Our potato research institute measures crop growth on plots at several stations, and walking them with hand-held cameras takes too long. We want a battery-electric field robot that straddles a two-row bed and images the plants from above. Our own workshop will build, run and repair it.

1. We need 20 robots a year. Aim for US$30,000 each in parts and labour, without our crop sensors.
2. The wheels run in furrows 1,130 mm apart, centre to centre. Tyres may be 120 mm wide at most. Driving straight, leave at least 850 mm clear between the two sides.
3. Carry 40 kg of sensors under the body on slot-8 T-nuts. Our cameras hang 80 mm below their mounting and must stay at least 900 mm above the ground. Their height must change by at least 150 mm within a minute, to follow the growing crop.
4. Drive at 1 m/s. Climb 10° slopes, and hold there without power.
5. Move to the next bed on a headland 2 m deep.
6. Run for 4 hours at an average of 500 W. Many plots have no mains, so put back about 300 Wh on a clear day there.
7. One person changes a battery, so no pack may exceed 20 kg.
8. Weigh no more than 300 kg empty, and hang from our workshop crane.
9. Fit our closed trailer: door 1,600 mm wide and 1,700 mm high, floor 1,700 mm long.
10. Keep out dust and rain to IP54. Expect mud thrown up by the tyres.
11. People work nearby. Touching either end, or pressing a stop button, must stop the robot without relying on software. It stays stopped until someone resets it.
12. Know its heading to within 1°.
13. Technicians must reach the electronics with hand tools, without taking the roof off. Two people must be able to push a dead robot away.

The designer's answer:

**Design decisions**

**1. Size everything for one badly loaded wheel.** At the brief's limits the robot weighs 300 + 40 = 340 kg, or 3,335 N.
- The design case is a 10° slope with the body raised. I place all the mass at the raised belly, 1,352 mm up. It then shifts 1,352 × tan 10° = 238 mm, and a lower wheel carries 3,335 × 0.738 / 2 = 1,231 N.
- The downhill pull is 3,335 × sin 10° = 579 N, taken as 580 N. I let one wheel take all of it sideways.

**2. Lift the body, not just the sensors.** A fixed body with a sensor beam on its own lift needs fewer guides, but it stands high all season. Lifting the body 200 mm keeps the mass low whenever the crop allows.
- Each leg has a self-locking 1,500 N actuator. It lifts 834 N on level ground and holds 1,231 N on the slope. Side load adds friction in the guide, so lifting on a slope is to be tested.
- At 6 mm/s the full lift takes 33 s.

**3. Use one round column in each leg.** Two guides would resist twist by themselves. However, the leg is 142 mm wide inside, and two 78 mm guide sleeves need 156 mm.
- A single column can turn in its bushes, so a 100 × 140 mm rail ties the two lower legs of each side together.
- The column is hard-chromed steel tube, 60 mm across with a wall of nearly 4 mm. At the lower bush the side load gives 580 × 1,057 / 8,890 mm³ = 69 MPa.
- Its bore carries the cables of wheel and steering.

**4. Steer all four wheels past 90°.** With only the front wheels steered, the inner one to 45°, the outer front corner sweeps 2.6 m from the turning centre, more than the headland allows. Skid steering would drag the tyres and load the columns sideways. Four steered wheels let the robot move sideways.
- The steering axis passes through the tyre's middle. Turning on the spot therefore needs about 0.8 × 1,231 × 0.035 = 34 N m. The 100:1 strain wave reducer is rated at 67 N m.
- Reducer, motor and brake are hollow, so the wheel's cables twist along the axis. With a solid gearmotor they would swing outside, in the foliage.
- A pin stops the steering at ±105°. It is driven 5° less.
- The C45 spindle runs in two 32008 taper roller bearings. It sees 580 × 562 / 5,890 mm³ = 55 MPa.

**5. Put the wheel motor above the tyre.** The reducer is 125 mm deep. On the axle, outboard of the carrier, it would reach 213 mm from the wheel's centre. A belt keeps the shroud to 143 mm.
- The 25:1 reducer and the 2:1 belt give 1.27 × 50 × 0.85 = 54 N m a wheel, or 1,080 N in all. The slope needs 580 N, and a rolling resistance of a tenth of the weight adds 334 N.
- At twice that torque the reducer gives 54 N m, within its 60 N m rating.
- At 60 rpm the 400 mm tyre runs at 1.26 m/s.
- A 3 mm floor, 28 mm above the tyre, keeps mud off the drive.

**6. Weld the frame from aluminium tube.** In steel, the 40 × 60 × 3 mm members alone would weigh about 27 kg more, high in the body.
- If one end beam takes a leg's whole moment, it sees 580 × 1,352 / 8,240 mm³ = 95 MPa at a nut hole.
- The body's covers are 1.5 mm 5052 sheet. Their 6.6 mm holes give M5 screws 0.8 mm of float each way for weld distortion.

**7. Split the battery and hang the electronics low.** Four hours at 500 W need 2,000 Wh, and one 48 V, 30 Ah pack holds 1,440 Wh. A single pack of double size would weigh about 26 kg. Two packs of 13 kg lie between the legs, outside the crop's passage.
- A tray in the belly drops out after 12 screws and opens the way to the other electronics.
- A 100 W solar panel covers the roof's middle. Its glue is elastic, because the panel expands differently from the roof.
- Two satellite antennas stand 980 mm apart. A 10 mm error between them turns the heading by 0.6°.

**8. Stop through a relay, not the computer.** Two buttons, both safety edges and the radio's stop act on a two-channel safety relay. It cuts the drive supply and the current that holds the brakes open. Only the reset button restarts it.

**9. Hide the moving cables.** Each corner's wheel and steering leads rise through the column into an energy chain of 48 mm radius. Inside the body they cross above the beams.

**How the pieces are made**

At 20 robots a year no piece justifies a mould or casting die.
- Covers, roof and battery boxes: 5052 sheet, cut and folded at a bend radius equal to the thickness. Bends stop 2 mm short of box corners.
- Wheel carriers: 6061 plate, cut and welded. Hub and reducer seats are bored in one set-up, which keeps the belt true.
- Top frame: 6061 tube, sawn and welded. Nut holes are drilled in a jig afterwards.
- Leg end plates: milled 6061.
- Axles and spindles: turned C45. Housings and guide sleeves: turned 6061.
- Bought: motors, reducers, brakes, bearings, belts, actuators, bellows, batteries, sensors and electronics, except the control and encoder boards.

**Order of assembly**

1. Build the steering unit and screw it to the leg's foot plate.
2. Add carrier, gearmotor, mud floor and hub. Put the belt on slack, tighten it with the eccentric idler, then fit wheel and shroud.
3. Lower the leg tube over the steering unit. Close it with the head plate, which carries column and actuator, and tighten four M8 tie bolts.
4. Push both legs of a side into their guides. Only then choose the shims and bolt the rail between them, so that it forces neither column.
5. Bolt each upper leg to the top frame with four M10 bolts. Fit chains, batteries, roof, covers, tray and guards.

**Service**

- A battery slides out on a shelf level with its window, after 14 cover screws and four battery screws.
- Behind each shroud's lid a lever frees the wheel brake.

**Check against the brief**

1. Volume and cost: suited to 20 a year; not costed. Cut sheet, sawn tube, single columns and bought drives serve the price, but parts and labour must be added up against the US$30,000 before release.
2. Furrows: met. Track 1,130 mm, tyre 100 mm, 972 mm clear between the bellows and 900 mm between the legs' flanges, just under the belly. The shrouds will brush the neighbouring bed's leaves; the institute has yet to say whether its plots allow that, and if not, the shrouds and the belt drives that fill them must become narrower.
3. Sensors: met. Cameras clear the ground by 1,049 mm and rise 200 mm in 33 s on level ground. With 40 kg at the middle of one rail, it sees 392 × 760 / 4 / 1,800 mm³ = 41 MPa, against a yield strength of 170 MPa for 6063-T6.
4. Speed and slope: met on firm soil, but 1 m/s only with an operator holding the key that point 11 calls for. The brakes hold 4 × 65 / 0.2 = 1,300 N against 580 N. Soft soil is to be tested.
5. Headland: met as drawn; the robot is 1,480 mm long and moves sideways.
6. Energy: met, 2,880 / 500 = 5.8 h. Solar yield, about 100 W × 5 h × 0.8 = 400 Wh, is to be tested.
7. Pack: met, 13 kg.
8. Mass: estimated at 240 kg, to be weighed. With the robot at 340 kg, two lifting eyes on 45° slings carry 240 kg each against a 300 kg rating. The frame is to be proof-loaded.
9. Trailer: met as drawn. Width is 1,433 mm, or 1,534 mm with the wheels at 45°; height is 1,552 mm.
10. IP54: to be tested, above all the battery boxes, which rely on unbroken weld seams. Bonded washers seal the battery screws in their backs, where the 6.6 mm holes leave a gap of 0.3 mm round each screw.
11. Stopping: partly missed. The circuit needs no software, but the edges stand 1,155 mm up, or 1,355 mm with the body raised, so a wheel can touch a crouching person first. The distance is to be tested. At 0.2 m/s, with 50 ms of reaction, the robot needs about 15 mm on the level and 19 mm downhill if all four wheels brake fully, while the edge gives about 15 mm. Only software keeps it to 0.2 m/s near people; at full speed it needs about 270 mm on the level. The sides have no edge. Each end and side needs a soft bumper thin enough for the trailer, and every wheel one ahead of it whichever way it points, all wired to the safety relay; a safety speed monitor must replace the software and allow only the speed that they absorb downhill with the body raised. On the front brakes alone, 1 m/s takes 0.05 + 340 / (2 × 650) = 0.31 m on the level, and bumpers that deep would make the robot 1,480 + 2 × 310 = 2,100 mm long, too long for the headland; that speed therefore needs an operator who watches the robot and holds down an enabling key on its radio remote. Whether leaves trip the wheels' bumpers is to be tested. None of the changes called for in this list is in the model that follows; all must be made before release.
12. Heading: to be tested.
13. Access: partly missed. It is met in the body; a steering encoder sits inside its leg, which must be taken apart. Each lower leg therefore needs a sealed, screwed hatch beside the encoder, whose ring-shaped board must be split to come off round the wheel's cables. The leg's strength round that opening has to be worked out. Pushing force is to be tested, and the steering brakes cannot be freed by hand, so a robot that dies with its wheels askew cannot be pushed away. A service socket must therefore feed them from a portable 24 V battery. How it gets past the dead drives' brake outputs, and keeps the robot from driving while it is in use, has to be worked out; the force to turn the wheels by hand is to be tested too.

Other weak spots:
- The end beams have the highest frame stress, and welding softens 6061. Strength and fatigue at their welds and nut holes are still to be calculated; if they fall short, the beams need a thicker wall, and rivet nuts that grip more than the present 3 mm.
- A hard downhill stop with the body raised needs a tipping test. Unloaded rear wheels cannot brake, and the front brakes alone give 650 × 1.352 = 879 N m against 3,335 × cos 10° × 0.5 = 1,642 N m.
- There is no suspension. On rough ground two opposite wheels can carry the whole robot, 1,668 N each. The actuators hold that (2,500 N static) but cannot lift it. Stronger ones must be chosen, for this load plus the friction in the guides.

design.py (build123d, millimetres) builds the pieces and their assembly, and ends with product, the parts list, where each made piece names the folder of its shop programs. Its other words: bodies: what moves as one, the first standing still; joins: how the copies of a body hold; joints: a tree, each at 0 in the pose drawn; stops: copies that meet at the end of a range; couples: gears, screws, belts and cables; rolls: how it runs on the floor; cables: drawn only; order: each copy with the way it comes from, and how far; show: about six seconds of the product at work; along: threaded on before the wire is fixed; slings: cloth or cord fast to two bodies; carries: the load of its use; yearly: how many are made in a year; spec: the ratings, loads, sizes and flows of such a product; drives: what moves each axis; tools: tool points with their payload. Part 1 of 4:

FILE: design.py
"""High-clearance field scouting robot: a portal on four steered and driven wheels, whose body lifts on its legs.

x is the way of travel. Each corner is laid out about its steering axis, with -y outboard.
"""
import math
from collections import namedtuple

from build123d import *


# ---------------------------------------------------------------- stance
WHEELBASE, TRACK = 1000, 1130
TYRE_D, TYRE_W, TYRE_WALL, BEAD_D, RIM_W = 400, 100, 7, 202, 62  # 4.00-8
LIFT, STEER = 200, 105  # travel of the legs and steering angle each way, from stop to stop
SKIN = 1.5  # covers; every sheet is bent at a radius of its thickness
RELIEF = 2  # bends stop this far short of a box corner
EDGE = 0.5  # lead-in chamfer on turned and bored edges

# ---------------------------------------------------------------- shroud and wheel carrier
DECK_Z = 538  # top of the carrier, on which the shroud lies
SHROUD_W, SHROUD_TIP_W = 286, 178
SHROUD_OUT, SHROUD_IN = 143, 70  # from the steering axis
SHROUD_KNEE_Z, SHROUD_TIP_Z = 415, 125
LID_LAP, NECK_SLOT = 20, 88
SHROUD_SCREW_OUT, LID_SCREW_X, LID_SCREW_IN = 78, 110, 58
CARRIER_OUT, CARRIER_T, CARRIER_W, CARRIER_TIP_W = 78, 10, 280, 172
CARRIER_CLAMP = (80, 160)  # two holes that hold the plate on the mill
DECK_T, DECK_IN = 12, 66
RIB_T, RIB_X, RIB_H, RIB_TOE, RIB_WINDOW = 8, 130, 95, 10, (100, 55)
RIB_L = CARRIER_OUT + DECK_IN
WEB_T, WEB_L, WEB_H, WEB_TOE, WEB_CREST = 6, 380, 45, 12, (70, 150)  # stiffeners on the plate's outer face
WEB_X, WEB_Z, WEB_LEAN = 128, 524, 8  # their upper ends
FLOOR_T, FLOOR_SCREW_Y = 3, 45  # mud floor over the tyre

# ---------------------------------------------------------------- wheel drive; places along the axle count outboard from the tyre's middle
BELT_PITCH, BELT_W, BELT_BACK, BELT_CENTRES = 8, 30, 2.4, 283  # HTD 8M-840
PINION_TEETH, PULLEY_TEETH, PULLEY_AT, PULLEY_W, PULLEY_HUB_L = 22, 44, 96, 36, 30
PINION_X = 80
PINION_Y = math.sqrt(BELT_CENTRES**2 - PINION_X**2)
BELT_LEAN = math.degrees(math.atan2(PINION_Y, PINION_X))
IDLER_AT = (141.5, 42.5)  # along the line of centres, and off it; the eccentric takes up belts of 837 to 844
IDLER_D, IDLER_W, IDLER_HUB_D, IDLER_HUB_L, IDLER_THROW = 60, 34, 36, 43, 8
GEAR_RATIO, GEAR_D, GEAR_PILOT, GEAR_PCD, GEAR_AXIS, GEAR_FACE, GEAR_SHAFT, GEAR_SHAFT_L = 25, 70, 52, 62, 90, 56, 16, 52
COLLAR_D, COLLAR_AT, COLLAR_L, COLLAR_SCREW_Y = 36, 5, 12, 11.5  # the reducer's clamping hub
SERVO_W, SERVO_L, SERVO_PILOT, SERVO_PCD, SERVO_FLANGE, SERVO_SHAFT = 60, 140, 50, 70, 7, 14  # 60 mm servo flange
AXLE_D, AXLE_AT, AXLE_KEYS = 30, -13, (5, 109.5)
AXLE_BEARING = (30, 62, 16)  # 6206
BEARINGS_AT, AXLE_SEAL_AT, HUB_AT, HUB_HOUSING_AT = (34, 72), 25, -14, 24
KEY, KEY_DEPTH, KEYWAY_TO = (8, 7, 25), 4, 18.3  # DIN 6885
PINION_KEY = (5, 5, 25)
AXLE_WASHER, AXLE_LOCK, PULLEY_WASHER, PULLEY_LOCK = (13, 37, 3), (13, 19.5, 2.5), (5.3, 20, 2), (5.4, 9, 1.8)  # bore, diameter, thickness
RIM_DISC, WHEEL_PCD, HUB_HOUSING_PCD = 5, 100, 96

# Turned pieces are lists of (diameter, length), from z = 0 up.
Turned = namedtuple("Turned", "outside inside", defaults=((),))
AXLE = Turned([(29.97, 35.5), (40, 11.5), (AXLE_D + 0.01, 54), (29.97, 37)])  # k6 under the bearings
WHEEL_HUB = Turned([(49.9, 16.5), (130, 20)], [(AXLE_D, 36.5)])
HUB_HOUSING = Turned([(76, 44), (112, 10), (75.96, 10)], [(61.98, 26), (55, 22), (61.98, 16)])  # N7
BEARING_SPACER = Turned([(38, 22)], [(30.2, 22)])
PULLEY_SPACER = Turned([(38, 8)], [(30.2, 8)])

# ---------------------------------------------------------------- steering drive; heights above the ground
SPINDLE_Z, HOUSING_Z, DRIVE_FLANGE_Z, CABLE_TUBE_Z = 534, 552, 627, 628.5
SPINDLE = Turned([(49.96, 4), (84, 12), (50, 12), (40, 19), (39.98, 32), (37.6, 3), (40, 11), (37, 11)], [(20, 94), (24.05, 10)])
SPINDLE_THREAD, SPINDLE_HEX, SPINDLE_PCD = (40, 1.5), 32, 66  # M40 x 1.5 for a KM8 nut
STEERING_HOUSING = Turned([(87.96, 44), (116, 58)], [(71.98, 8.5), (67.98, 20.5), (62, 16), (67.98, 15), (80, 30), (90.04, 12)])  # N7 at seal and cups
DRIVE_FLANGE = Turned([(76, 15), (45.98, 3)], [(31.8, 13), (40, 5)])  # its pilot enters the reducer's output
STOP_PIN, STOP_PIN_Z = (10, 24), 632  # a dowel in the housing; it runs in a relief in the drive flange's rim
STOP_RELIEF_R, STOP_RELIEF_W, STOP_RELIEF_H, STOP_PLAY = 34, 6, 11, 0.5
MOTOR_HOUSING = Turned([(115, 63)], [(90, 28), (82.5, 12), (85.05, 23)])
ROTOR_SHAFT = Turned([(56, 7.5), (50.97, 26), (47.97, 8)], [(42.02, 3), (29, 4), (43, 34.5)])
BRAKE_LUG = 8  # two lugs of the brake's disc slide in slots of the rotor shaft
CABLE_TUBE = (24, 2, 126.5)  # diameter, wall, length
MAGNET_D, MAGNET_H, MAGNET_SCREW_Z = 32, 11, 7.5  # with its hub
TAPER_BEARING, CUP_W, CUPS_Z, LOCK_NUT_Z = (40, 68, 19), 14.5, (581, 597), 616  # 32008
WAVE_Z, WAVE_RATIO = 663, 100  # seat of the size 25 strain wave unit, which hangs output down
WAVE_OD, WAVE_FLANGE, WAVE_PCD, WAVE_BODY, WAVE_DEPTH = 115, 9, 102, 90, 27.5
WAVE_OUT, WAVE_OUT_D, WAVE_OUT_PCD, WAVE_OUT_PILOT, WAVE_BORE, WAVE_SHAFT = 21, 76, 57, 46, 29, 35
WAVE_IN, WAVE_IN_D, WAVE_IN_PCD = 33.5, 42, 35.5
ROTOR_SHAFT_Z, STATOR_Z, BRAKE_Z = 693.5, 703, 726
STATOR_D, STATOR_L, STATOR_BORE, ROTOR_BORE, WINDING_H, STATOR_SLOTS, ROTOR_POLES = 85, 13, 63, 51, 5.5, 18, 20
BRAKE_D, BRAKE_FLANGE, BRAKE_H = 92, 4, 14
FOOT_PCD, FLANGE_SINK, MOTOR_SINK, LEAD_ANGLE, LEAD_Z, LEAD_R = 104, 4.5, 52, -15, 719, 68
BOARD_T, ENCODER_D, ENCODER_BORE, ENCODER_PCD, ENCODER_GAP = 1.6, 76, 34, 66, 3
ENCODER_Z = BRAKE_Z + BRAKE_H + ENCODER_GAP

# ---------------------------------------------------------------- legs, lift and rail; inside a leg, x runs toward the rail
LEG_X, LEG_Y, LEG_WALL, LEG_R = 150, 130, 4, 3
LOWER_LEG_Z, BELLOWS_Z, UPPER_LEG_Z, BELLY_Z = 561, 785, 871, 1152
BELLOWS_X, BELLOWS_Y, PLEAT, PLEATS, CUFF_T, CUFF_SCREW_X = 182, 158, 15, 12, 2, 55
FOOT_T, HEAD_T, LIP_T, PLUG_PLAY, FOOT_SINK = 35, 25, 4, 1, 15  # plates that close the lower leg, each with a lip on the tube's end
HEAD_Z = BELLOWS_Z - HEAD_T
TIE_BOLTS, TIE_SINK = (120, 100), (14, 10)  # they clamp the tube between both plates
RAIL_SCREW_Y, RAIL_SCREW_Z = 38, (586, 772)
RAIL_W, RAIL_H, RAIL_WALL, RAIL_Z = 100, 140, 3, 682
RAIL_PLATE_T, RAIL_PLATE_W, RAIL_PLATE_Z = 6, 124, (574, 784)
SHIM_T = 1.5  # nominal; picked once both legs stand in their guides
COLUMN_X, COLUMN_Z, COLUMN_L, COLUMN_TUBE = 25, 775, 500, (60.3, 4)  # the leg slides on one hollow column
COLUMN_D, COLUMN_PLAY, COLUMN_PRESS, COLUMN_LEAD = 60, 0.06, 0.07, (0.25, 2)
BOSS_D, BOSS_H, HEAD_BORE, HEAD_RECESS = 84, 50, 52, (70, 12)  # the column's seat on the head plate, and the cables' way into it
SLEEVE_Z = BELLOWS_Z + BOSS_H  # fully lowered, the guide sleeve stands on the boss
BUSH_D, BUSH_L, BUSH_SEAT, SLEEVE_BORES = 65, 40, 42, (75, 80)  # the sleeve's seats in bush plate and flange
CIRCLIP_GROOVE, CIRCLIP_T = (72, 2.65), 2.5  # DIN 471, 75 x 2.5
GUIDE_SLEEVE = Turned([(74.96, 21.35), CIRCLIP_GROOVE, (74.96, 12), (78, 269), (79.96, 12)], [(BUSH_D, BUSH_SEAT), (63, 137), (BUSH_D, BUSH_SEAT), (72, 96)])
COLUMN_CAP, CAP_SCREW_Z = Turned([(71, 4), (65, 23)], [(COLUMN_D, 19), (36, 8)]), 10  # fully raised, it meets the step in the sleeve
CHAIN_INSIDE, CHAIN_OUTSIDE, CHAIN_R, CHAIN_ARCH_Z = (15, 30), (19, 38), 48, 1300  # energy chain from the column's top
CHAIN_FIXED_Z, CHAIN_FLANGE_T, CHAIN_SCREW_Y, CHAIN_TONGUE = CHAIN_ARCH_Z - LIFT / 2, 3, 25, (2, 25)
CHAIN_POST, CHAIN_POST_PITCH, CHAIN_POST_SCREW_Z = (12, 40, 45), 22, 35
RAM_X, RAM_Y, RAM_L, RAM_EYE, RAM_TUBE, RAM_MOTOR, RAM_GLAND, RAM_PIN_D = -46, 19, 320, 20, 33, 38, (12, 44), 8  # lift actuator
CLEVIS_X, CLEVIS_Y, CLEVIS_SLOT, CLEVIS_SCREW_X = 32, 40, 20.4, 9
CLEVIS_PIN_Z = (BELLY_Z - BELLOWS_Z - RAM_L) / 2
CLEVIS_H, CLEVIS_FLOOR = CLEVIS_PIN_Z + 10, CLEVIS_PIN_Z - 12
LEG_PLATE_T, RAM_WINDOW = 12, (46, 92)
FLANGE_X, FLANGE_OUT, FLANGE_IN, LEG_BOLT_X = 180, 120, 115, 55
GUSSET_T, GUSSET_L, GUSSET_H, GUSSET_TOE = 6, 45, 55, 6
BRIDGE, BRIDGE_T, BRIDGE_SCREWS, RAM_WAY_D = (46, 130), 10, (26, 110), 12
ENCODER_PLUG, BRAKE_LEAD_AT, RAM_WAY = (-27, -9), (41, 9), (RAM_X + RAM_GLAND[0], RAM_Y - RAM_GLAND[1])  # where the leads leave
GRIP_L, GRIP_PLAY = 10, 0.1  # a rubber cable grip is bonded into the spindle
WHEEL_LEADS, LEG_LEADS = [(7, -4), (6, 4)], [(6, -11), (3, 13.4), (4, 9.7)]  # diameter, and place across the chain
BELLOWS_TABS = (80, 106)

# ---------------------------------------------------------------- battery box between the upper legs
BOX_L = WHEELBASE - LEG_X
BOX_Z, BOX_H, BOX_T, BOX_BACK, BOX_FRAME_T = 921, 213, 2, 63, 3
BOX_WINDOW = (776, 146)  # its sill is level with the shelf
BOX_SCREW_PITCH, BOX_ROW_Z, BOX_END_X, BOX_END_Z = 177, (940, 1121), 403, (990, 1072)
SHELF, WINDOW_R = (600, 118, 35), 6
GASKET_W, GASKET_T = 7, 1.5  # foam strip, squeezed to 1 mm by covers that stand on nut heads or spacers
BATTERY, BATTERY_SCREWS, BATTERY_HANDLES, BATTERY_WAY = (640, 100, 140), (500, 90), 400, (-372, 38)
BATTERY_LEAD, BOX_GROMMET_HOLE = 12, 20
BATTERY_SEAL = (6.4, 14, 1)  # under the heads of the battery screws: bore, diameter, thickness

# ---------------------------------------------------------------- body
BODY_X, BODY_Y, CREASE_Z, ROOF_Z, SLOPE = 620, 690, 1265, 1370, 45
SLOPE_RISE = ROOF_Z - CREASE_Z
SLOPE_L = SLOPE_RISE * math.sqrt(2)
PLINTH_X, PLINTH_Y, PLINTH_H = 582, 285, 35
PLINTH_RIB, PLINTH_RIB_PITCH = (560, 40, 20), 290
SOLAR, CELL, CELLS = (1160, 530, 2.5), 125, (9, 4)
SOLAR_RIVET_X, SOLAR_RIVET_Y, SOLAR_RIVET_D = 573, 250, 4
PANEL_W, PANEL_SCREW_X, PANEL_SCREW_U, SOCKET_PITCH, SOCKET_U, PANEL_HOLE = 392, 153, (14, 132), 53, 74, 22.3  # u runs up the slope from the crease
PANEL_WINDOW, PANEL_NOTCH = (362, 48), (24.1, 3.2)  # behind the sockets; anti-turn notch of IEC 60947-5-1
LIP_X, LIP_U, LIP_SCREW_X, TONGUE_U = 576, 118, 500, 4
SKIRT_SCREW_PITCH, SKIRT_SCREW_Z, POST_SCREW_Z, SLOPE_SCREW_SPAN = 229, 1177, 1243, 72
END_SCREW_Z, END_SCREW_Y, TOP_SCREW_Y, ROOF_SCREW_Y = SKIRT_SCREW_Z, (240, 440, 625), (240, 480), 397
COVER_HOLE, COVER_SPACER = 6.6, (5.3, 15, 1)  # for M5, with float for the welded frame; the rings under the panels span it
END_PLATE, END_PLATE_Z, END_PLATE_SCREW_Y = (250, 200), 1265, (105, 48)
END_OPENING, END_OPENING_Z = (190, 100), 1272
DEPTH_Z, DEPTH_WINDOW, DEPTH_SCREW_Y, BUZZER_Z, REAR_SWITCH_Y = 1256, (70, 24), 48, 1302, 48
RESET_Z, SEAL_WASHER = 1300, (8.4, 20, 1)
EYE_Y, GNSS_Y, LAMP_AT, TOWER_AT = 520, 490, (550, 390), (-560, 450)
WHIPS_AT, CAMERA_WAY_Y = [(-280, -420), (145, 420)], 50
GUARD_X, GUARD_STRAIGHT, GUARD_R, GUARD_TURN, GUARD_TIP = 708, 570, 130, 50, 35
GUARD_W, GUARD_H, GUARD_WALL, SAFETY_EDGE = 20, 35, 3, (22, 30)
ARM_W, ARM_X, ARM_Y, ARM_BEVEL = 35, (596, 712), 660, 30
RANGER, RANGER_Y, RANGER_Z, RANGER_SCREW_Y = (26, 150, 70), 300, 1155, 55

# ---------------------------------------------------------------- top frame and belly
NUT_HEAD, NUT_HOLE, STANDOFF_HOLE = 1, 7, 4.2  # M5 rivet nuts, M3 standoffs
TUBE, BEAM_H, TUBE_WALL, TUBE_R = 40, 60, 3, 2
RAIL_SLEEVE, EYE_SLEEVE, GUARD_SLEEVE = (20, 4, BEAM_H), (14, 2.5, TUBE), (12, 2.5, GUARD_H)  # welded in where a bolt clamps a tube: diameter, wall, length
SLEEVE_PLAY, GASKET_INSET = 0.2, 3
FRAME_X, FRAME_Y, FRAME_TOP = BODY_X - SKIN - NUT_HEAD, BODY_Y - SKIN - NUT_HEAD, ROOF_Z - SKIN - NUT_HEAD
HOOP_X, OUTER_RAIL_Y, INNER_RAIL_Y, CROSS_BEAM_X = FRAME_X - TUBE / 2, FRAME_Y - TUBE / 2, 470, 200
BEAM_Z, HOOP_Z = BELLY_Z + BEAM_H / 2, FRAME_TOP - TUBE / 2
HOOP_DIAGONAL = BODY_Y + CREASE_Z - (SKIN + NUT_HEAD + TUBE / 2) * math.sqrt(2)  # y + z on the axis of the sloping bars
KNEE_Z, SHOULDER_Y = HOOP_DIAGONAL - OUTER_RAIL_Y, HOOP_DIAGONAL - HOOP_Z
PAN_T, PAN_WAIST = 2, (409, 449)
PAN_Z = BELLY_Z - NUT_HEAD
HATCH, TRAY, TRAY_SCREW_X, TRAY_SCREW_PITCH = (280, 830), (336, 886), 157, 216  # the service tray drops out between the sensor rails
TRAY_Z = PAN_Z - PAN_T - NUT_HEAD
FLANGE_R = 5  # the pan's notches follow the corners of the legs' flanges
PAN_END_Y, PAN_RAIL_X, SENSOR_RAIL_SCREW_Y = (130, 380), (-330, 0, 330), 380
SENSOR_RAIL_L, CROP_CAMERA_Y, CAMERA_EARS, LIGHT_Y, LIGHT_EARS = 800, 270, 80, 180, 320
SENSOR_RAIL_W, SENSOR_RAIL_H, SLOT, SLOT_LIP, SLOT_W, SLOT_DEPTH = 40, 20, 8.2, 4, 16, 12  # slot 8
GLAND_X, RANGER_WAY_Y, EDGE_WAY_Y, SENSOR_WAY_X, LIGHT_WAY_Y = 540, 240, 205, 260, 40  # where cables come up through the pan
SENSOR_LEAD = 5
SENSOR_GLAND, BATTERY_GLAND, GLAND_THREAD = (12, SENSOR_LEAD, 15), (20, BATTERY_LEAD, 24), 8  # thread, bore as tightened, across flats
CONTROL_BOARD, CONTROL_HOLES, CONTROL_AT, STANDOFF_L = (140, 100), (130, 90), (390, 0), 8
PLUG_ROWS, PLUG_PITCH, PLUG_END = 36, 12.5, (-60, 16)  # sockets on the control board, by what they serve
OUTPUTS = ["Converter-1", "Fan-2", "Signal tower-1", "Light bar-1", "Light bar-2", "Fan-1", "Lamp body-1", "Lamp body-2", "Buzzer-1"]
INPUTS = ["Charge socket-1", "Safety relay-1", "Power button-1", "Range sensor-3", "Range sensor-4", "Range sensor-1", "Range sensor-2"]
CONTROL_PLUGS = {**{name: ((k - 4) * PLUG_PITCH, way * PLUG_ROWS) for way, row in ((1, OUTPUTS), (-1, INPUTS)) for k, name in enumerate(row)},
                 "Fuse block-1": PLUG_END, "Computer-1": (PLUG_END[0], -PLUG_END[1])}
FAN_W, FAN_T, FAN_PITCH, FANS_AT = 80, 25, 71.5, [(400, 170), (-520, 20)]
FILTER_T, FILTERS_AT = 14, [(0, way * TRACK / 2) for way in (-1, 1)]  # the air leaves above the battery boxes, out of the spray
Unit = namedtuple("Unit", "size at screws")  # a bought box in the belly; screws: how far apart they stand
UNITS = {
    "Servo drive": Unit((150, 100, 38), [(-390, -350), (390, -350), (390, 350), (-390, 350)], (136, 80)),
    "Computer": Unit((200, 150, 65), [(20, 0)], (180, 130)),
    "Satellite receiver": Unit((100, 74, 30), [(0, 170)], (86, 0)),
    "Radio": Unit((100, 70, 25), [(0, -170)], (86, 0)),
    "Lift driver": Unit((120, 80, 30), [(0, -340)], (106, 0)),
    "Solar charger": Unit((130, 90, 45), [(0, 340)], (116, 0)),
    "Converter": Unit((160, 100, 45), [(-390, 130)], (146, 80)),
    "Contactor": Unit((70, 50, 65), [(-330, -95)], (56, 0)),
    "Fuse": Unit((140, 50, 40), [(-380, -10)], (126, 0)),
    "Bus bar": Unit((140, 50, 40), [(-400, -175)], (126, 0)),
    "Drive bus": Unit((140, 50, 40), [(-380, -250)], (126, 0)),
    "Fuse block": Unit((100, 40, 35), [(-370, 240)], (86, 0)),
    "Safety relay": Unit((160, 90, 45), [(390, -180)], (146, 70)),
}
ON_TRAY = ["Computer", "Satellite receiver", "Radio", "Lift driver", "Solar charger"]
ON_PAN = [name for name in UNITS if name not in ON_TRAY]

# ---------------------------------------------------------------- threads and holes
PITCH = {3: 0.5, 4: 0.7, 5: 0.8, 6: 1, 8: 1.25, 10: 1.5, 12: 1.75, 16: 2}
TAP_DRILL = {3: 2.5, 4: 3.3, 5: 4.2, 6: 5, 8: 6.8, 10: 8.5, 12: 10.2}
CLEAR = {3: 3.4, 4: 4.5, 5: 5.5, 6: 6.6, 8: 9, 10: 11, 12: 13.5, 16: 16.5}
WASHERS = {8: (8.4, 16, 1.6), 10: (10.5, 20, 2)}  # ISO 7089
RUN_OUT = 3  # pitches drilled beyond a blind thread
Holes = namedtuple("Holes", "places d depth kind", defaults=("through",))  # kind: through, flat, tapped or blind; a place's z points out of the face
UP, DOWN = (Align.CENTER, Align.CENTER, Align.MIN), (Align.CENTER, Align.CENTER, Align.MAX)
FLIP, OUTBOARD, INBOARD, AHEAD, ASTERN = Rot(180, 0, 0), Rot(90, 0, 0), Rot(-90, 0, 0), Rot(0, 90, 0), Rot(0, -90, 0)
BOTH = (-1, 1)


def ring(pcd, count, z=0, start=0, face=Location()):
    return [Rot(0, 0, start + k * 360 / count) * Pos(pcd / 2, 0, z) * face for k in range(count)]


def grid(dx, dy, z=0, face=Location()):
    return [Pos(x, y, z) * face for x in sorted({-dx / 2, dx / 2}) for y in sorted({-dy / 2, dy / 2})]


def within(frames, places):
    return [frame * place for frame in frames for place in places]


def seen_from(frame, places):
    return [frame.inverse() * place for place in places]


def raised(places, by):
    return [place * Pos(0, 0, by) for place in places]


def length(steps):
    return sum(step[1] for step in steps)


def contour(steps, inside=False):
    """(diameter, z) along a stepped shaft or bore, with a chamfer on each edge that stands out."""
    points, z, sign = [], 0, -1 if inside else 1
    for k, (d, long) in enumerate(steps):
        stands = [not 0 <= j < len(steps) or sign * (d - steps[j][0]) > 2 * EDGE for j in (k - 1, k + 1)]
        points += [(d - sign * 2 * EDGE, z), (d, z + EDGE)] if stands[0] else [(d, z)]
        z += long
        points += [(d, z - EDGE), (d - sign * 2 * EDGE, z)] if stands[1] else [(d, z)]
    return points


def shape(*points, plane=Plane.XY, radius=0):
    """A sketch with these corners."""
    with BuildSketch(plane) as sketch:
        with BuildLine():
            Polyline(*points, close=True)
        make_face()
        if radius:
            fillet(sketch.vertices(), radius)
    return sketch.sketch


def mirrored(*points):
    """Corners of an outline that is symmetric about y, from its right half."""
    return [*points, *[(-x, y) for x, y in reversed(points)]]


def half_section(piece):
    bore = contour(piece.inside, True) if piece.inside else [(0, 0), (0, length(piece.outside))]
    return shape(*[(d / 2, z) for d, z in contour(piece.outside) + bore[::-1]], plane=Plane.XZ)


def drill(*sets):
    for holes in sets:
        with Locations(*holes.places):
            Cylinder(holes.d / 2, holes.depth, align=DOWN, mode=Mode.SUBTRACT)
            if holes.kind == "blind":
                Cylinder(TAP_DRILL[holes.d] / 2, holes.depth + RUN_OUT * PITCH[holes.d], align=DOWN, mode=Mode.SUBTRACT)


def fold(a, b, angle, leaf, t=SKIN):
    """Bends a leaf up (or down, if negative) from the edge a to b of a sheet that lies on z = 0, left of that edge. The leaf's origin is the middle of its root."""
    a, b = Vector(*a), Vector(*b)
    root = Plane((a + b) / 2, x_dir=a - b, z_dir=(0, 0, 1))
    axis = Axis(root.origin + Vector(0, 0, 2 * t if angle > 0 else -t), (a - b) if angle > 0 else (b - a))
    edge = Face(Wire.make_polygon([a, b, b + Vector(0, 0, t), a + Vector(0, 0, t)]))
    revolve(edge, axis, abs(angle))
    normal = Vector(0, 0, 1).rotate(axis, abs(angle))
    extrude(leaf.moved(root.location).rotate(axis, abs(angle)), amount=t, dir=normal)


def setback(angle, t=SKIN):
    """From a bend's sharp outer corner to where the flat ends."""
    return 2 * t * math.tan(math.radians(angle / 2))


Tube = namedtuple("Tube", "w h wall r length start end", defaults=(0, 0))  # along x, w along y; start and end: mitres


def cut_tube(tube):
    with BuildSketch(Plane.YZ) as section:
        RectangleRounded(tube.w, tube.h, tube.r)
        Rectangle(tube.w - 2 * tube.wall, tube.h - 2 * tube.wall, mode=Mode.SUBTRACT)
    extrude(section.sketch, amount=tube.length / 2 + tube.w, both=True)
    for way, mitre in zip(BOTH, (tube.start, tube.end)):
        split(bisect_by=Plane((way * tube.length / 2, 0, 0), z_dir=(way, -way * math.tan(math.radians(mitre)), 0)), keep=Keep.BOTTOM)


# ================================================================ wheel carrier and shroud
AXLE_Z = TYRE_D / 2
ON_AXLE = Pos(0, 0, AXLE_Z) * OUTBOARD  # y up, z outboard
PINION = Pos(PINION_X, PINION_Y)
GEAR_SCREWS = within([PINION], ring(GEAR_PCD, 4, CARRIER_T, 45))
ON_BELT = Rot(0, 0, BELT_LEAN)  # x runs from the wheel's pulley to the motor's
IDLER = ON_BELT * Pos(*IDLER_AT)
IDLER_SCREW = IDLER * Pos(IDLER_THROW, 0)
CARRIER_BORE, DECK_BORE = 76, 50
CARRIER_FOOT = SHROUD_TIP_Z + SKIN - AXLE_Z
CARRIER_HOLES = [Holes(ring(HUB_HOUSING_PCD, 6, CARRIER_T), 6, CARRIER_T, "tapped"),
                 Holes([Pos(way * CARRIER_CLAMP[0], CARRIER_CLAMP[1], CARRIER_T) for way in BOTH], CLEAR[6], CARRIER_T),
                 Holes(raised([IDLER_SCREW], CARRIER_T), 8, CARRIER_T, "tapped"),
                 Holes([Pos(0, CARRIER_FOOT, CARRIER_T / 2) * OUTBOARD], 5, 12, "blind")]
GEAR_SEAT_HOLES = Holes(GEAR_SCREWS, CLEAR[5], CARRIER_T)
FLOOR_Z = DECK_Z - DECK_T - RIB_H
FLOOR_SCREWS = grid(2 * RIB_X, 2 * FLOOR_SCREW_Y)
RIB_HOLES = [Holes([Pos(CARRIER_OUT + way * FLOOR_SCREW_Y, RIB_H, RIB_T / 2) * INBOARD for way in BOTH], 4, 11, "blind")]
LID_SCREWS = [Pos(way * LID_SCREW_X, LID_SCREW_IN) for way in BOTH]
SHROUD_SCREW = Pos(0, -SHROUD_SCREW_OUT)
DECK_HOLES = [Holes(ring(SPINDLE_PCD, 6, DECK_T), CLEAR[8], DECK_T), Holes(raised([*LID_SCREWS, SHROUD_SCREW], DECK_T), 5, DECK_T, "tapped")]


def make_carrier_plate():
    """Hangs beside the tyre and carries hub and reducer."""
    with BuildPart() as plate:
        with BuildSketch():
            add(shape(*mirrored((CARRIER_TIP_W / 2, CARRIER_FOOT), (CARRIER_W / 2, SHROUD_KNEE_Z - AXLE_Z), (CARRIER_W / 2, DECK_Z - DECK_T - AXLE_Z)), radius=3))
            Circle(CARRIER_BORE / 2, mode=Mode.SUBTRACT)
            with Locations(PINION):
                Circle(GEAR_PILOT / 2, mode=Mode.SUBTRACT)
        extrude(amount=CARRIER_T)
        drill(*CARRIER_HOLES, GEAR_SEAT_HOLES)
    return plate.part


def make_carrier_deck():
    with BuildPart() as deck:
        with BuildSketch():
            add(shape(*mirrored((CARRIER_W / 2, -CARRIER_OUT - CARRIER_T), (CARRIER_W / 2, DECK_IN)), radius=3))
            Circle(DECK_BORE / 2, mode=Mode.SUBTRACT)
        extrude(amount=DECK_T)
        drill(*DECK_HOLES)
    return deck.part


def gusset_outline(long, high, toe):
    """A right-angled web whose corner is cropped to clear the weld."""
    return shape((toe, 0), (long, 0), (long, toe), (toe, high), (0, high), (0, toe))


def make_carrier_rib():
    """Ties the plate to the deck, and carries the mud floor."""
    with BuildPart() as rib:
        with BuildSketch():
            add(shape((RIB_TOE, 0), (RIB_L, 0), (RIB_L, RIB_H), (0, RIB_H), (0, RIB_TOE)))
            with Locations((RIB_L / 2, RIB_H / 2)):
                RectangleRounded(*RIB_WINDOW, 2 * RIB_TOE, mode=Mode.SUBTRACT)
        extrude(amount=RIB_T)
        drill(*RIB_HOLES)
    return rib.part


def make_carrier_web():
    """Runs down the plate's edge past the axle."""
    with BuildPart() as web:
        with BuildSketch():
            add(shape((0, 0), (WEB_L, 0), (WEB_L, WEB_TOE), (WEB_CREST[1], WEB_H), (WEB_CREST[0], WEB_H), (0, WEB_TOE)))
        extrude(amount=WEB_T)
    return web.part


def make_mud_floor():
    """Keeps what the tyre throws up away from motor and reducer."""
    with BuildPart() as floor:
        with BuildSketch():
            add(shape(*mirrored((CARRIER_W / 2, 1 - CARRIER_OUT), (CARRIER_W / 2, DECK_IN + 1)), radius=5))
            with Locations(*FLOOR_SCREWS):
                Circle(CLEAR[5] / 2, mode=Mode.SUBTRACT)
        extrude(amount=FLOOR_T)
    return floor.part


SHROUD_PLACE = Pos(0, -SHROUD_OUT + SKIN, 0) * OUTBOARD  # y is the height above the ground, the outer face lies on z = SKIN
LID_PLACE = Pos(0, SHROUD_IN - SKIN, 0) * Rot(0, 0, 180) * OUTBOARD
SHROUD_FOOT_SCREW = Pos(0, -CARRIER_OUT - CARRIER_T / 2, SHROUD_TIP_Z) * FLIP


def make_shroud():
    """Covers motor and belt. It slides on from outboard, with a slot for the neck."""
    back = setback(90)
    half, tip, top, foot = SHROUD_W / 2 - back, SHROUD_TIP_W / 2 - back, DECK_Z + SKIN - back, SHROUD_TIP_Z + back
    deep, shallow = SHROUD_OUT + SHROUD_IN - 2 * back, SHROUD_OUT - CARRIER_OUT - back + RELIEF
    down = Vector(tip - half, foot - SHROUD_KNEE_Z).normalized()
    knee, toe = Vector(half, SHROUD_KNEE_Z) + down * RELIEF, Vector(tip, foot) - down * RELIEF
    slant, side = (knee - toe).length, top - RELIEF - SHROUD_KNEE_Z
    with BuildPart() as shroud:
        extrude(shape(*mirrored((tip - RELIEF, foot), (toe.X, toe.Y), (knee.X, knee.Y), (half, SHROUD_KNEE_Z), (half, top - RELIEF), (half - RELIEF, top))), amount=SKIN, dir=(0, 0, 1))
        fold((half - RELIEF, top), (RELIEF - half, top), -90, shape(*mirrored((half - RELIEF, 0), (SHROUD_W / 2, 3 * RELIEF), (SHROUD_W / 2, deep))))
        fold((RELIEF - tip, foot), (tip - RELIEF, foot), -90, shape(*mirrored((tip - RELIEF, 0), (tip + 1, 3 * RELIEF), (tip + 1, shallow + 3))))
        for way in BOTH:
            upper, lower = [(way * half, SHROUD_KNEE_Z), (way * half, top - RELIEF)], [(way * toe.X, toe.Y), (way * knee.X, knee.Y)]
            wall = [(side / 2, 0), (side / 2, deep), (-side / 2 - RELIEF - 1, deep), (-side / 2 - RELIEF - 1, 3 * RELIEF), (-side / 2, 0)]
            fold(*upper[::way], -90, shape(*[(way * x, y) for x, y in wall]))
            fold(*lower[::way], -90, shape(*mirrored((slant / 2, 0), (slant / 2 + 1.5, 3 * RELIEF), (slant / 2 + 1.5, shallow))))
        with BuildSketch(Plane.XZ.offset(-DECK_Z - SKIN)):
            with Locations((0, SKIN - SHROUD_OUT - SHROUD_IN)):
                SlotCenterToCenter(2 * SHROUD_IN, NECK_SLOT, rotation=90)
        extrude(amount=SKIN, mode=Mode.SUBTRACT)
        screws = [*raised([*LID_SCREWS, SHROUD_SCREW], DECK_Z + SKIN), SHROUD_FOOT_SCREW]
        drill(Holes(seen_from(SHROUD_PLACE, screws), CLEAR[5], SKIN))
    return shroud.part


def make_shroud_lid():
    """Laps over the shroud's inboard end; the lever that frees the wheel's brake lies behind it."""
    back = setback(90)
    half, top, foot = SHROUD_W / 2 + SKIN + 0.3 - back, DECK_Z + 2 * SKIN - back, SHROUD_KNEE_Z + back
    side = top - foot - 2 * RELIEF
    with BuildPart() as lid:
        extrude(shape(*mirrored((half - RELIEF, foot), (half, foot + RELIEF), (half, top - RELIEF), (half - RELIEF, top))), amount=SKIN, dir=(0, 0, 1))
        fold((half - RELIEF, top), (RELIEF - half, top), -90, shape(*mirrored((half - RELIEF, 0), (half - RELIEF, LID_LAP - back))))
        for way in BOTH:
            fold(*[(way * half, foot + RELIEF), (way * half, top - RELIEF)][::way], -90, shape(*mirrored((side / 2, 0), (side / 2, LID_LAP - back))))
        drill(Holes(seen_from(LID_PLACE, raised(LID_SCREWS, DECK_Z + 2 * SKIN)), CLEAR[5], SKIN))
    return lid.part


# ================================================================ hub
AXLE_L, HUB_L = length(AXLE.outside), length(WHEEL_HUB.outside)
AXLE_HOLES = [Holes([FLIP, Pos(0, 0, AXLE_L)], 12, 24, "blind")]
WHEEL_HUB_HOLES = [Holes(ring(WHEEL_PCD, 4, HUB_L, 45), 12, WHEEL_HUB.outside[1][1], "tapped")]
HUB_FLANGE_T = HUB_HOUSING.outside[1][1]
HUB_HOUSING_HOLES = [Holes(ring(HUB_HOUSING_PCD, 6, length(HUB_HOUSING.outside[:2])), CLEAR[6], HUB_FLANGE_T)]


def make_axle():
    with BuildPart() as axle:
        revolve(half_section(AXLE), Axis.Z)
        with BuildSketch(Plane.YZ.offset(AXLE_D / 2 - KEY_DEPTH)):
            with Locations(*[(0, at - AXLE_AT) for at in AXLE_KEYS]):
                SlotOverall(KEY[2], KEY[0], rotation=90)
        extrude(amount=KEY_DEPTH, mode=Mode.SUBTRACT)
        drill(*AXLE_HOLES)
    return axle.part


def make_wheel_hub():
    with BuildPart() as hub:
        revolve(half_section(WHEEL_HUB), Axis.Z)
        Box(KEYWAY_TO, KEY[0], HUB_L, align=(Align.MIN, Align.CENTER, Align.MIN), mode=Mode.SUBTRACT)
        drill(*WHEEL_HUB_HOLES)
    return hub.part


def make_hub_housing():
    with BuildPart() as housing:
        revolve(half_section(HUB_HOUSING), Axis.Z)
        drill(*HUB_HOUSING_HOLES)
    return housing.part


def make_bearing_spacer():
    with BuildPart() as spacer:
        revolve(half_section(BEARING_SPACER), Axis.Z)
    return spacer.part


def make_pulley_spacer():
    with BuildPart() as spacer:
        revolve(half_section(PULLEY_SPACER), Axis.Z)
    return spacer.part


# ================================================================ steering drive
SPINDLE_L, SPINDLE_HEX_L = length(SPINDLE.outside), SPINDLE.outside[-1][1]
SPINDLE_HOLES = [Holes(ring(SPINDLE_PCD, 6, SPINDLE.outside[0][1], face=FLIP), 8, SPINDLE.outside[1][1], "tapped")]
STEERING_HOUSING_HOLES = [Holes(ring(FOOT_PCD, 6, STEERING_HOUSING.outside[0][1], 30, FLIP), 6, 13, "blind"),
                          Holes(ring(WAVE_PCD, 12, length(STEERING_HOUSING.outside)), 4, 12, "blind")]
STOP_SIDE = Rot(0, 0, 90)  # the leg's wall keeps the stop pin in
STOP_PIN_HOLE = Holes([STOP_SIDE * Pos(STEERING_HOUSING.outside[1][0] / 2, 0, STOP_PIN_Z - HOUSING_Z) * AHEAD], STOP_PIN[0], 20)
STOP_FLANK = (STOP_PIN[0] - STOP_RELIEF_W) / 2  # the relief's ends are slots, this far beyond the pin's axis at full lock
STOP_ARC_R = STOP_RELIEF_R + STOP_RELIEF_W / 2
STOP_SLOT = (STOP_RELIEF_R + STOP_PLAY, STOP_RELIEF_R + STOP_RELIEF_W)
DRIVE_FLANGE_T, DRIVE_HEX = DRIVE_FLANGE.outside[0][1], SPINDLE_HEX + 0.1
DRIVE_FLANGE_HOLES = [Holes(ring(WAVE_OUT_PCD, 12, face=FLIP), CLEAR[4], DRIVE_FLANGE_T), Holes(ring(WAVE_OUT_PCD, 12, face=FLIP), 8, FLANGE_SINK, "flat")]
MOTOR_HOUSING_L = length(MOTOR_HOUSING.outside)
BRAKE_SCREWS = ring(WAVE_PCD, 4, start=15)
MOTOR_HOUSING_HOLES = [Holes(ring(WAVE_PCD, 12, MOTOR_HOUSING_L), 8, MOTOR_SINK, "flat"),
                       Holes(ring(WAVE_PCD, 12, face=FLIP), CLEAR[4], MOTOR_HOUSING_L - MOTOR_SINK),
                       Holes(raised(BRAKE_SCREWS, MOTOR_HOUSING_L), 4, 10, "blind"),
                       Holes(ring(WAVE_OD, 1, LEAD_Z + 1 - WAVE_Z, LEAD_ANGLE, AHEAD), 9, 17)]  # way out for the motor's leads
ROTOR_FLOOR, ROTOR_SHAFT_L, BRAKE_SEAT = length(ROTOR_SHAFT.inside[:2]), length(ROTOR_SHAFT.outside), ROTOR_SHAFT.outside[-1]
ROTOR_SHAFT_HOLES = [Holes(ring(WAVE_IN_PCD, 6, ROTOR_SHAFT.inside[0][1], face=FLIP), CLEAR[3], ROTOR_SHAFT.inside[1][1])]
ENCODER_SCREWS = ring(ENCODER_PCD, 3, start=30)


def make_spindle():
    """Its flange is the neck between leg and shroud; the hexagon takes the reducer's torque."""
    with BuildPart() as spindle:
        revolve(half_section(SPINDLE), Axis.Z)
        with BuildSketch(Plane.XY.offset(SPINDLE_L - SPINDLE_HEX_L)):
            Circle(SPINDLE_HEX)
            RegularPolygon(SPINDLE_HEX / 2, 6, major_radius=False, mode=Mode.SUBTRACT)
        extrude(amount=SPINDLE_HEX_L, mode=Mode.SUBTRACT)
        drill(*SPINDLE_HOLES)
    return spindle.part


def make_steering_housing():
    with BuildPart() as housing:
        revolve(half_section(STEERING_HOUSING), Axis.Z)
        drill(*STEERING_HOUSING_HOLES, STOP_PIN_HOLE)
    return housing.part


def make_drive_flange():
    """What is left of its rim meets the stop pin at full lock, before the wheel's cables are wound up."""
    with BuildPart() as flange:
        revolve(half_section(DRIVE_FLANGE), Axis.Z)
        with BuildSketch():
            RegularPolygon(DRIVE_HEX / 2, 6, major_radius=False)
        extrude(amount=DRIVE_FLANGE_T, mode=Mode.SUBTRACT)
        with BuildSketch():
            SlotArc(Edge.make_circle(STOP_ARC_R, Plane(STOP_SIDE), -STEER, STEER), STOP_RELIEF_W)
            for way in BOTH:
                with Locations(STOP_SIDE * Rot(0, 0, way * STEER) * Pos(sum(STOP_SLOT) / 2, way * STOP_FLANK)):
                    SlotCenterToCenter(STOP_SLOT[1] - STOP_SLOT[0], STOP_RELIEF_W)
        extrude(amount=STOP_RELIEF_H, mode=Mode.SUBTRACT)
        drill(*DRIVE_FLANGE_HOLES)
    return flange.part


def make_motor_housing():
    with BuildPart() as housing:
        revolve(half_section(MOTOR_HOUSING), Axis.Z)
        drill(*MOTOR_HOUSING_HOLES)
    return housing.part


def make_rotor_shaft():
    with BuildPart() as shaft:
        revolve(half_section(ROTOR_SHAFT), Axis.Z)
        with Locations((0, 0, ROTOR_SHAFT_L)):
            Box(2 * BRAKE_SEAT[0], BRAKE_LUG, BRAKE_SEAT[1] - 1, align=DOWN, mode=Mode.SUBTRACT)
        drill(*ROTOR_SHAFT_HOLES)
    return shaft.part


def round_tube(d, wall, long):
    with BuildPart() as tube:
        with BuildSketch():
            Circle(d / 2)
            Circle(d / 2 - wall, mode=Mode.SUBTRACT)
        extrude(amount=long)
    return tube.part


def make_cable_tube():
    """Keeps the wheel's cables off the spinning rotor, and brings the steering angle up to the encoder."""
    return round_tube(*CABLE_TUBE)


def make_encoder_board():
    with BuildPart() as board:
        with BuildSketch():
            Circle(ENCODER_D / 2)
            Circle(ENCODER_BORE / 2, mode=Mode.SUBTRACT)
            with Locations(*ENCODER_SCREWS):
                Circle(1.6, mode=Mode.SUBTRACT)
        extrude(amount=BOARD_T)
    return board.part


# ================================================================ lower side frame
# The plates' spigots lie against the wall that the rail is screwed to, and leave room for the extrusion's tolerance elsewhere.
PLUG_X, PLUG_Y, PLUG_R = LEG_X - 2 * (LEG_WALL + PLUG_PLAY), LEG_Y - 2 * (LEG_WALL + PLUG_PLAY), 4
FOOT_BORE = 88
UPRIGHT = Rot(0, 0, 90) * ASTERN  # stands a leg's tube up


def rail_holes(x, z):
    return [Pos(x, way * RAIL_SCREW_Y, z) * AHEAD for way in BOTH]


LOWER_LEG = Tube(LEG_X, LEG_Y, LEG_WALL, LEG_R, BELLOWS_Z - LOWER_LEG_Z - 2 * LIP_T)
LOWER_LEG_PLACE = Pos(0, 0, (LOWER_LEG_Z + BELLOWS_Z) / 2) * UPRIGHT
LOWER_LEG_HOLES = [Holes(seen_from(LOWER_LEG_PLACE, [hole for z in RAIL_SCREW_Z for hole in rail_holes(LEG_X / 2, z)]), CLEAR[8], LEG_WALL)]
FOOT_PLATE_HOLES = [Holes(ring(FOOT_PCD, 6, FOOT_T, 30), CLEAR[6], FOOT_T - FOOT_SINK), Holes(grid(*TIE_BOLTS, FOOT_T), 8, 24, "blind"),
                    Holes(ring(FOOT_PCD, 6, 0, 30, FLIP), 11, FOOT_SINK, "flat"),
                    Holes(rail_holes(LEG_X / 2 - LEG_WALL, RAIL_SCREW_Z[0] - LOWER_LEG_Z), 8, 18, "blind")]
COLUMN, RAM = Pos(COLUMN_X, 0), Pos(RAM_X, RAM_Y)
COLUMN_SEAT = SLEEVE_Z - COLUMN_Z
CLEVIS_SCREWS, CLEVIS_SINK = grid(2 * CLEVIS_SCREW_X, 0), HEAD_T - BRIDGE_T
HEAD_PLATE_HOLES = [Holes(within([RAM], grid(2 * CLEVIS_SCREW_X, 0, face=FLIP)), 11, CLEVIS_SINK, "flat"),
                    Holes(within([RAM], grid(2 * CLEVIS_SCREW_X, 0, face=FLIP)), CLEAR[6], HEAD_T),
                    Holes(grid(*TIE_BOLTS, face=FLIP), CLEAR[8], HEAD_T),
                    Holes(grid(*TIE_BOLTS, HEAD_T), *TIE_SINK, "flat"),
                    Holes(grid(*BELLOWS_TABS, HEAD_T), 4, 10, "blind"),
                    Holes(rail_holes(LEG_X / 2 - LEG_WALL, RAIL_SCREW_Z[1] - HEAD_Z), 8, 18, "blind")]
COLUMN_PROFILE = [((COLUMN_D + COLUMN_PRESS) / 2 - COLUMN_LEAD[0], 0), ((COLUMN_D + COLUMN_PRESS) / 2, COLUMN_LEAD[1]), ((COLUMN_D + COLUMN_PRESS) / 2, COLUMN_SEAT - 2),
                  ((COLUMN_D - COLUMN_PLAY) / 2, COLUMN_SEAT), ((COLUMN_D - COLUMN_PLAY) / 2, COLUMN_L - COLUMN_LEAD[1]), ((COLUMN_D - COLUMN_PLAY) / 2 - COLUMN_LEAD[0], COLUMN_L)]
CAP_Z, CAP_L = COLUMN_Z + COLUMN_L - COLUMN_CAP.inside[0][1], length(COLUMN_CAP.outside)
CAP_SCREWS = ring(COLUMN_CAP.outside[1][0], 2, CAP_SCREW_Z, face=AHEAD)
COLUMN_HOLES = [Holes(ring(COLUMN_TUBE[0], 2, CAP_Z + CAP_SCREW_Z - COLUMN_Z, face=AHEAD), 5, COLUMN_TUBE[1] + 1, "tapped")]
COLUMN_CAP_HOLES = [Holes(CAP_SCREWS, CLEAR[5], 4), Holes(grid(0, 2 * CHAIN_SCREW_Y, CAP_L), 4, COLUMN_CAP.inside[1][1], "tapped")]
RAIL = Tube(RAIL_W, RAIL_H, RAIL_WALL, LEG_R, BOX_L - 2 * (RAIL_PLATE_T + SHIM_T))
CLEVIS_HOLES = [Holes(grid(2 * CLEVIS_SCREW_X, 0, face=FLIP), 6, CLEVIS_FLOOR, "tapped"), Holes([Pos(0, CLEVIS_Y / 2, CLEVIS_PIN_Z) * INBOARD], RAM_PIN_D, CLEVIS_Y)]


def make_lower_leg():
    with BuildPart() as leg:
        cut_tube(LOWER_LEG)
        drill(*LOWER_LEG_HOLES)
    return leg.part


def leg_plug(thick, lip_z):
    """A spigot that enters the lower leg, with a lip for the tube's faced end."""
    with BuildSketch() as spigot:
        with Locations((PLUG_PLAY, 0)):
            RectangleRounded(PLUG_X, PLUG_Y, PLUG_R)
    extrude(spigot.sketch, amount=thick)
    with BuildSketch(Plane.XY.offset(lip_z)) as lip:
        RectangleRounded(LEG_X, LEG_Y, LEG_R)
    extrude(lip.sketch, amount=LIP_T)


def make_foot_plate():
    """Seats the steering housing in the leg."""
    with BuildPart() as plate:
        leg_plug(FOOT_T, 0)
        drill(Holes([Pos(0, 0, FOOT_T)], FOOT_BORE, FOOT_T), *FOOT_PLATE_HOLES)
    return plate.part


def make_head_plate():
    """Closes the lower leg and carries the column and the actuator's foot."""
    with BuildPart() as plate:
        leg_plug(HEAD_T, HEAD_T - LIP_T)
        with Locations(COLUMN * Pos(0, 0, HEAD_T)):
            Cylinder(BOSS_D / 2, BOSS_H, align=UP)
        drill(Holes(raised([COLUMN], HEAD_T + BOSS_H), COLUMN_D, COLUMN_SEAT), Holes([COLUMN * FLIP], HEAD_BORE, HEAD_T), Holes([COLUMN * FLIP], *HEAD_RECESS), *HEAD_PLATE_HOLES)
    return plate.part


def make_rail():
    with BuildPart() as rail:
        cut_tube(RAIL)
    return rail.part

def rail_end_outline():
    low, high = RAIL_PLATE_Z
    with BuildSketch() as outline:
        with Locations((0, (low + high) / 2 - RAIL_Z)):
            RectangleRounded(RAIL_PLATE_W, high - low, 4)
        with Locations(*[(way * RAIL_SCREW_Y, z - RAIL_Z) for way in BOTH for z in RAIL_SCREW_Z]):
            Circle(CLEAR[8] / 2, mode=Mode.SUBTRACT)
    return outline.sketch


def make_rail_plate():
    with BuildPart() as plate:
        with BuildSketch():
            add(rail_end_outline())
            Circle(RAIL_W / 4, mode=Mode.SUBTRACT)  # vents the rail while it is welded and coated
        extrude(amount=RAIL_PLATE_T)
    return plate.part


def make_rail_shim():
    with BuildPart() as shim:
        extrude(rail_end_outline(), amount=SHIM_T)
    return shim.part


def make_column():
    """Ground and hard-chromed tube, pressed into the head plate."""
    bore = COLUMN_TUBE[0] / 2 - COLUMN_TUBE[1]
    with BuildPart() as column:
        revolve(shape(*COLUMN_PROFILE, (bore, COLUMN_L), (bore, 0), plane=Plane.XZ), Axis.Z)
        drill(*COLUMN_HOLES)
    return column.part


def make_column_cap():
    """The lift's upper stop, and the seat of the energy chain."""
    with BuildPart() as cap:
        revolve(half_section(COLUMN_CAP), Axis.Z)
        drill(*COLUMN_CAP_HOLES)
    return cap.part


def make_clevis():
    with BuildPart() as clevis:
        Box(CLEVIS_X, CLEVIS_Y, CLEVIS_H, align=UP)
        with Locations((0, 0, CLEVIS_FLOOR)):
            Box(CLEVIS_X, CLEVIS_SLOT, CLEVIS_H, align=UP, mode=Mode.SUBTRACT)
        drill(*CLEVIS_HOLES)
    return clevis.part


# ================================================================ upper side frame
FLANGE_Z, BUSH_PLATE_Z = BELLY_Z - LEG_PLATE_T, UPPER_LEG_Z - LEG_PLATE_T
UPPER_LEG = Tube(LEG_X, LEG_Y, LEG_WALL, LEG_R, FLANGE_Z - UPPER_LEG_Z)
CUFF_SCREWS = [Pos(x * CUFF_SCREW_X, way * LEG_Y / 2, LEG_PLATE_T / 2) * Rot(-way * 90, 0, 0) for way, row in ((-1, (-1, 0, 1)), (1, BOTH)) for x in row]
BUSH_PLATE_HOLES = [Holes(CUFF_SCREWS, 4, 7.5, "blind")]
LEG_BOLTS = [Pos(way * LEG_BOLT_X, TRACK / 2 - y) for way in BOTH for y in (OUTER_RAIL_Y, INNER_RAIL_Y)]
BRIDGE_FEET = within([Pos(RAM_X, 0)], grid(*BRIDGE_SCREWS))
LEG_FLANGE_HOLES = [Holes(raised(BRIDGE_FEET, LEG_PLATE_T), 6, LEG_PLATE_T, "tapped"), Holes(raised(LEG_BOLTS, LEG_PLATE_T), CLEAR[10], LEG_PLATE_T)]
BRIDGE_HOLES = [Holes(raised([*BRIDGE_FEET, *within([RAM], CLEVIS_SCREWS)], BRIDGE_T), CLEAR[6], BRIDGE_T), Holes([Pos(*RAM_WAY, BRIDGE_T)], RAM_WAY_D, BRIDGE_T)]
BOX_FRONT = LEG_Y / 2 - SKIN - NUT_HEAD
BOX_SCREWS = [Pos(k * BOX_SCREW_PITCH, z) for k in range(-2, 3) for z in BOX_ROW_Z] + [Pos(way * BOX_END_X, z) for way in BOTH for z in BOX_END_Z]
SHELF_Z, BATTERY_Y = BOX_Z + BOX_T + SHELF[2], BOX_BACK - BOX_T - BATTERY[1] / 2
BATTERY_Z, BOX_WINDOW_Z = SHELF_Z + BATTERY[2] / 2, SHELF_Z + BOX_WINDOW[1] / 2


def leg_openings(bore):
    """The guide sleeve's seat, and the window that passes the actuator. Turned over, the plate serves the side's other leg."""
    with BuildSketch() as openings:
        with Locations((RAM_X, 0)):
            RectangleRounded(*RAM_WINDOW, 6)
        with Locations(COLUMN):
            Circle(bore / 2)
    return openings.sketch


def make_guide_sleeve():
    """Holds both bushes in one line, whatever welding has done to the leg."""
    with BuildPart() as sleeve:
        revolve(half_section(GUIDE_SLEEVE), Axis.Z)
    return sleeve.part


def make_upper_leg():
    with BuildPart() as leg:
        cut_tube(UPPER_LEG)
    return leg.part


def make_bush_plate():
    with BuildPart() as plate:
        with BuildSketch():
            RectangleRounded(LEG_X, LEG_Y, LEG_R)
            add(leg_openings(SLEEVE_BORES[0]), mode=Mode.SUBTRACT)
        extrude(amount=LEG_PLATE_T)
        drill(*BUSH_PLATE_HOLES)
    return plate.part


def make_leg_flange():
    with BuildPart() as flange:
        with BuildSketch():
            add(shape(*mirrored((FLANGE_X / 2, -FLANGE_OUT), (FLANGE_X / 2, FLANGE_IN)), radius=FLANGE_R))
            add(leg_openings(SLEEVE_BORES[1]), mode=Mode.SUBTRACT)
        extrude(amount=LEG_PLATE_T)
        drill(*LEG_FLANGE_HOLES)
    return flange.part


def make_leg_gusset():
    with BuildPart() as gusset:
        extrude(gusset_outline(GUSSET_L, GUSSET_H, GUSSET_TOE), amount=GUSSET_T, dir=(0, 0, 1))
    return gusset.part


def make_bridge():
    """Spans the window in the leg's flange."""
    with BuildPart() as bridge:
        with BuildSketch():
            with Locations((RAM_X, 0)):
                RectangleRounded(*BRIDGE, 4)
        extrude(amount=BRIDGE_T)
        drill(*BRIDGE_HOLES)
    return bridge.part


def make_battery_box():
    """A channel between the legs; its back lies on z = 0, and y is the height above the ground."""
    back = setback(90, BOX_T)
    low, high, deep = BOX_Z + back, BOX_Z + BOX_H - back, BOX_BACK + BOX_FRONT - BOX_FRAME_T - back
    wall = shape(*mirrored((BOX_L / 2, 0), (BOX_L / 2, deep)))
    with BuildPart() as box:
        extrude(shape(*mirrored((BOX_L / 2, low), (BOX_L / 2, high))), amount=BOX_T, dir=(0, 0, 1))
        fold((-BOX_L / 2, low), (BOX_L / 2, low), 90, wall, BOX_T)
        fold((BOX_L / 2, high), (-BOX_L / 2, high), 90, wall, BOX_T)
        drill(Holes(within([Pos(0, BATTERY_Z)], grid(*BATTERY_SCREWS, BOX_T)), CLEAR[6], BOX_T),
              Holes([Pos(BATTERY_WAY[0], BOX_Z + BOX_H, BOX_BACK - BATTERY_WAY[1]) * INBOARD], BOX_GROMMET_HOLE, BOX_T))
    return box.part


def channel(long, wide, high, t):
    """Folded from sheet, with its legs down."""
    half, leg = wide / 2 - setback(90, t), shape(*mirrored((long / 2, 0), (long / 2, high - setback(90, t))))
    with BuildPart() as folded:
        extrude(shape(*mirrored((long / 2, -half), (long / 2, half))), amount=t, dir=(0, 0, 1))
        for way in BOTH:
            fold((way * long / 2, way * half), (-way * long / 2, way * half), -90, leg, t)
    return folded.part


def make_battery_shelf():
    """Reaches the window's sill and lies level with it, so that the battery slides straight out."""
    long, deep, high = SHELF
    return channel(deep, long, high, BOX_T)


def make_box_frame():
    with BuildPart() as frame:
        with BuildSketch():
            with Locations((0, BOX_Z + BOX_H / 2)):
                Rectangle(BOX_L, BOX_H)
            with Locations((0, BOX_WINDOW_Z)):
                RectangleRounded(*BOX_WINDOW, WINDOW_R, mode=Mode.SUBTRACT)
            with Locations(*BOX_SCREWS):
                Circle(NUT_HOLE / 2, mode=Mode.SUBTRACT)
        extrude(amount=BOX_FRAME_T)
    return frame.part


def make_box_cover():
    with BuildPart() as cover:
        with BuildSketch():
            add(shape(*mirrored((BOX_L / 2 - 3, BOX_Z), (BOX_L / 2 - 3, FLANGE_Z - 6)), radius=3))
            with Locations(*BOX_SCREWS):
                Circle(CLEAR[5] / 2, mode=Mode.SUBTRACT)
        extrude(amount=SKIN)
    return cover.part


# ================================================================ top frame
# Places of the rivet nuts on the frame's faces, for the right side and the front end.
ON_SLOPE = Pos(0, -BODY_Y, CREASE_Z) * Rot(SLOPE, 0, 0)  # the skin of the right slope: y runs up it, z out
HOOP_SLOPE_L = (HOOP_Z - KNEE_Z) * math.sqrt(2)
HOOP_SLOPE_MID = (BODY_Y - (OUTER_RAIL_Y + SHOULDER_Y) / 2 + (KNEE_Z + HOOP_Z) / 2 - CREASE_Z) / math.sqrt(2)
SLOPE_SCREW_U = [HOOP_SLOPE_MID + way * SLOPE_SCREW_SPAN / 2 for way in BOTH]
SKIRT_NUTS = [Pos(x, -FRAME_Y, SKIRT_SCREW_Z) * OUTBOARD for x in (-HOOP_X, *[k * SKIRT_SCREW_PITCH for k in range(-2, 3)], HOOP_X)]
POST_NUTS = [Pos(way * HOOP_X, -FRAME_Y, POST_SCREW_Z) * OUTBOARD for way in BOTH]
SLOPE_NUTS = [ON_SLOPE * Pos(way * HOOP_X, u, -SKIN - NUT_HEAD) for way in BOTH for u in SLOPE_SCREW_U]
END_LOW_NUTS = [Pos(FRAME_X, way * y, END_SCREW_Z) * AHEAD for way in BOTH for y in END_SCREW_Y]
END_TOP_NUTS = [Pos(FRAME_X, way * y, HOOP_Z) * AHEAD for way in BOTH for y in TOP_SCREW_Y]
END_PLATE_NUTS = [Pos(FRAME_X, way * y, z) * AHEAD for y, z in zip(END_PLATE_SCREW_Y, (END_SCREW_Z, HOOP_Z)) for way in BOTH]
HOOP_TOP_NUTS = [Pos(HOOP_X, way * ROOF_SCREW_Y, FRAME_TOP) for way in BOTH]
HOOP_SLOPE_NUTS = [Pos(FRAME_X, (ON_SLOPE * Pos(0, u, -SKIN - NUT_HEAD - TUBE / 2)).position.Y * way, (ON_SLOPE * Pos(0, u, -SKIN - NUT_HEAD - TUBE / 2)).position.Z) * AHEAD
                   for way in (1, -1) for u in SLOPE_SCREW_U]
PAN_END_NUTS = [Pos(HOOP_X, way * y, BELLY_Z) * FLIP for way in BOTH for y in PAN_END_Y]
PAN_OUTER_NUTS, PAN_INNER_NUTS = ([Pos(x, -y, BELLY_Z) * FLIP for x in PAN_RAIL_X] for y in (OUTER_RAIL_Y, INNER_RAIL_Y))
SENSOR_RAIL_NUTS = [Pos(CROSS_BEAM_X, way * SENSOR_RAIL_SCREW_Y, BELLY_Z) * FLIP for way in BOTH]


def bar(at, along, out):
    """The place of a tube: its axis runs along, and its +y face looks out."""
    return Plane(at, x_dir=along, z_dir=Vector(along).cross(Vector(out))).location
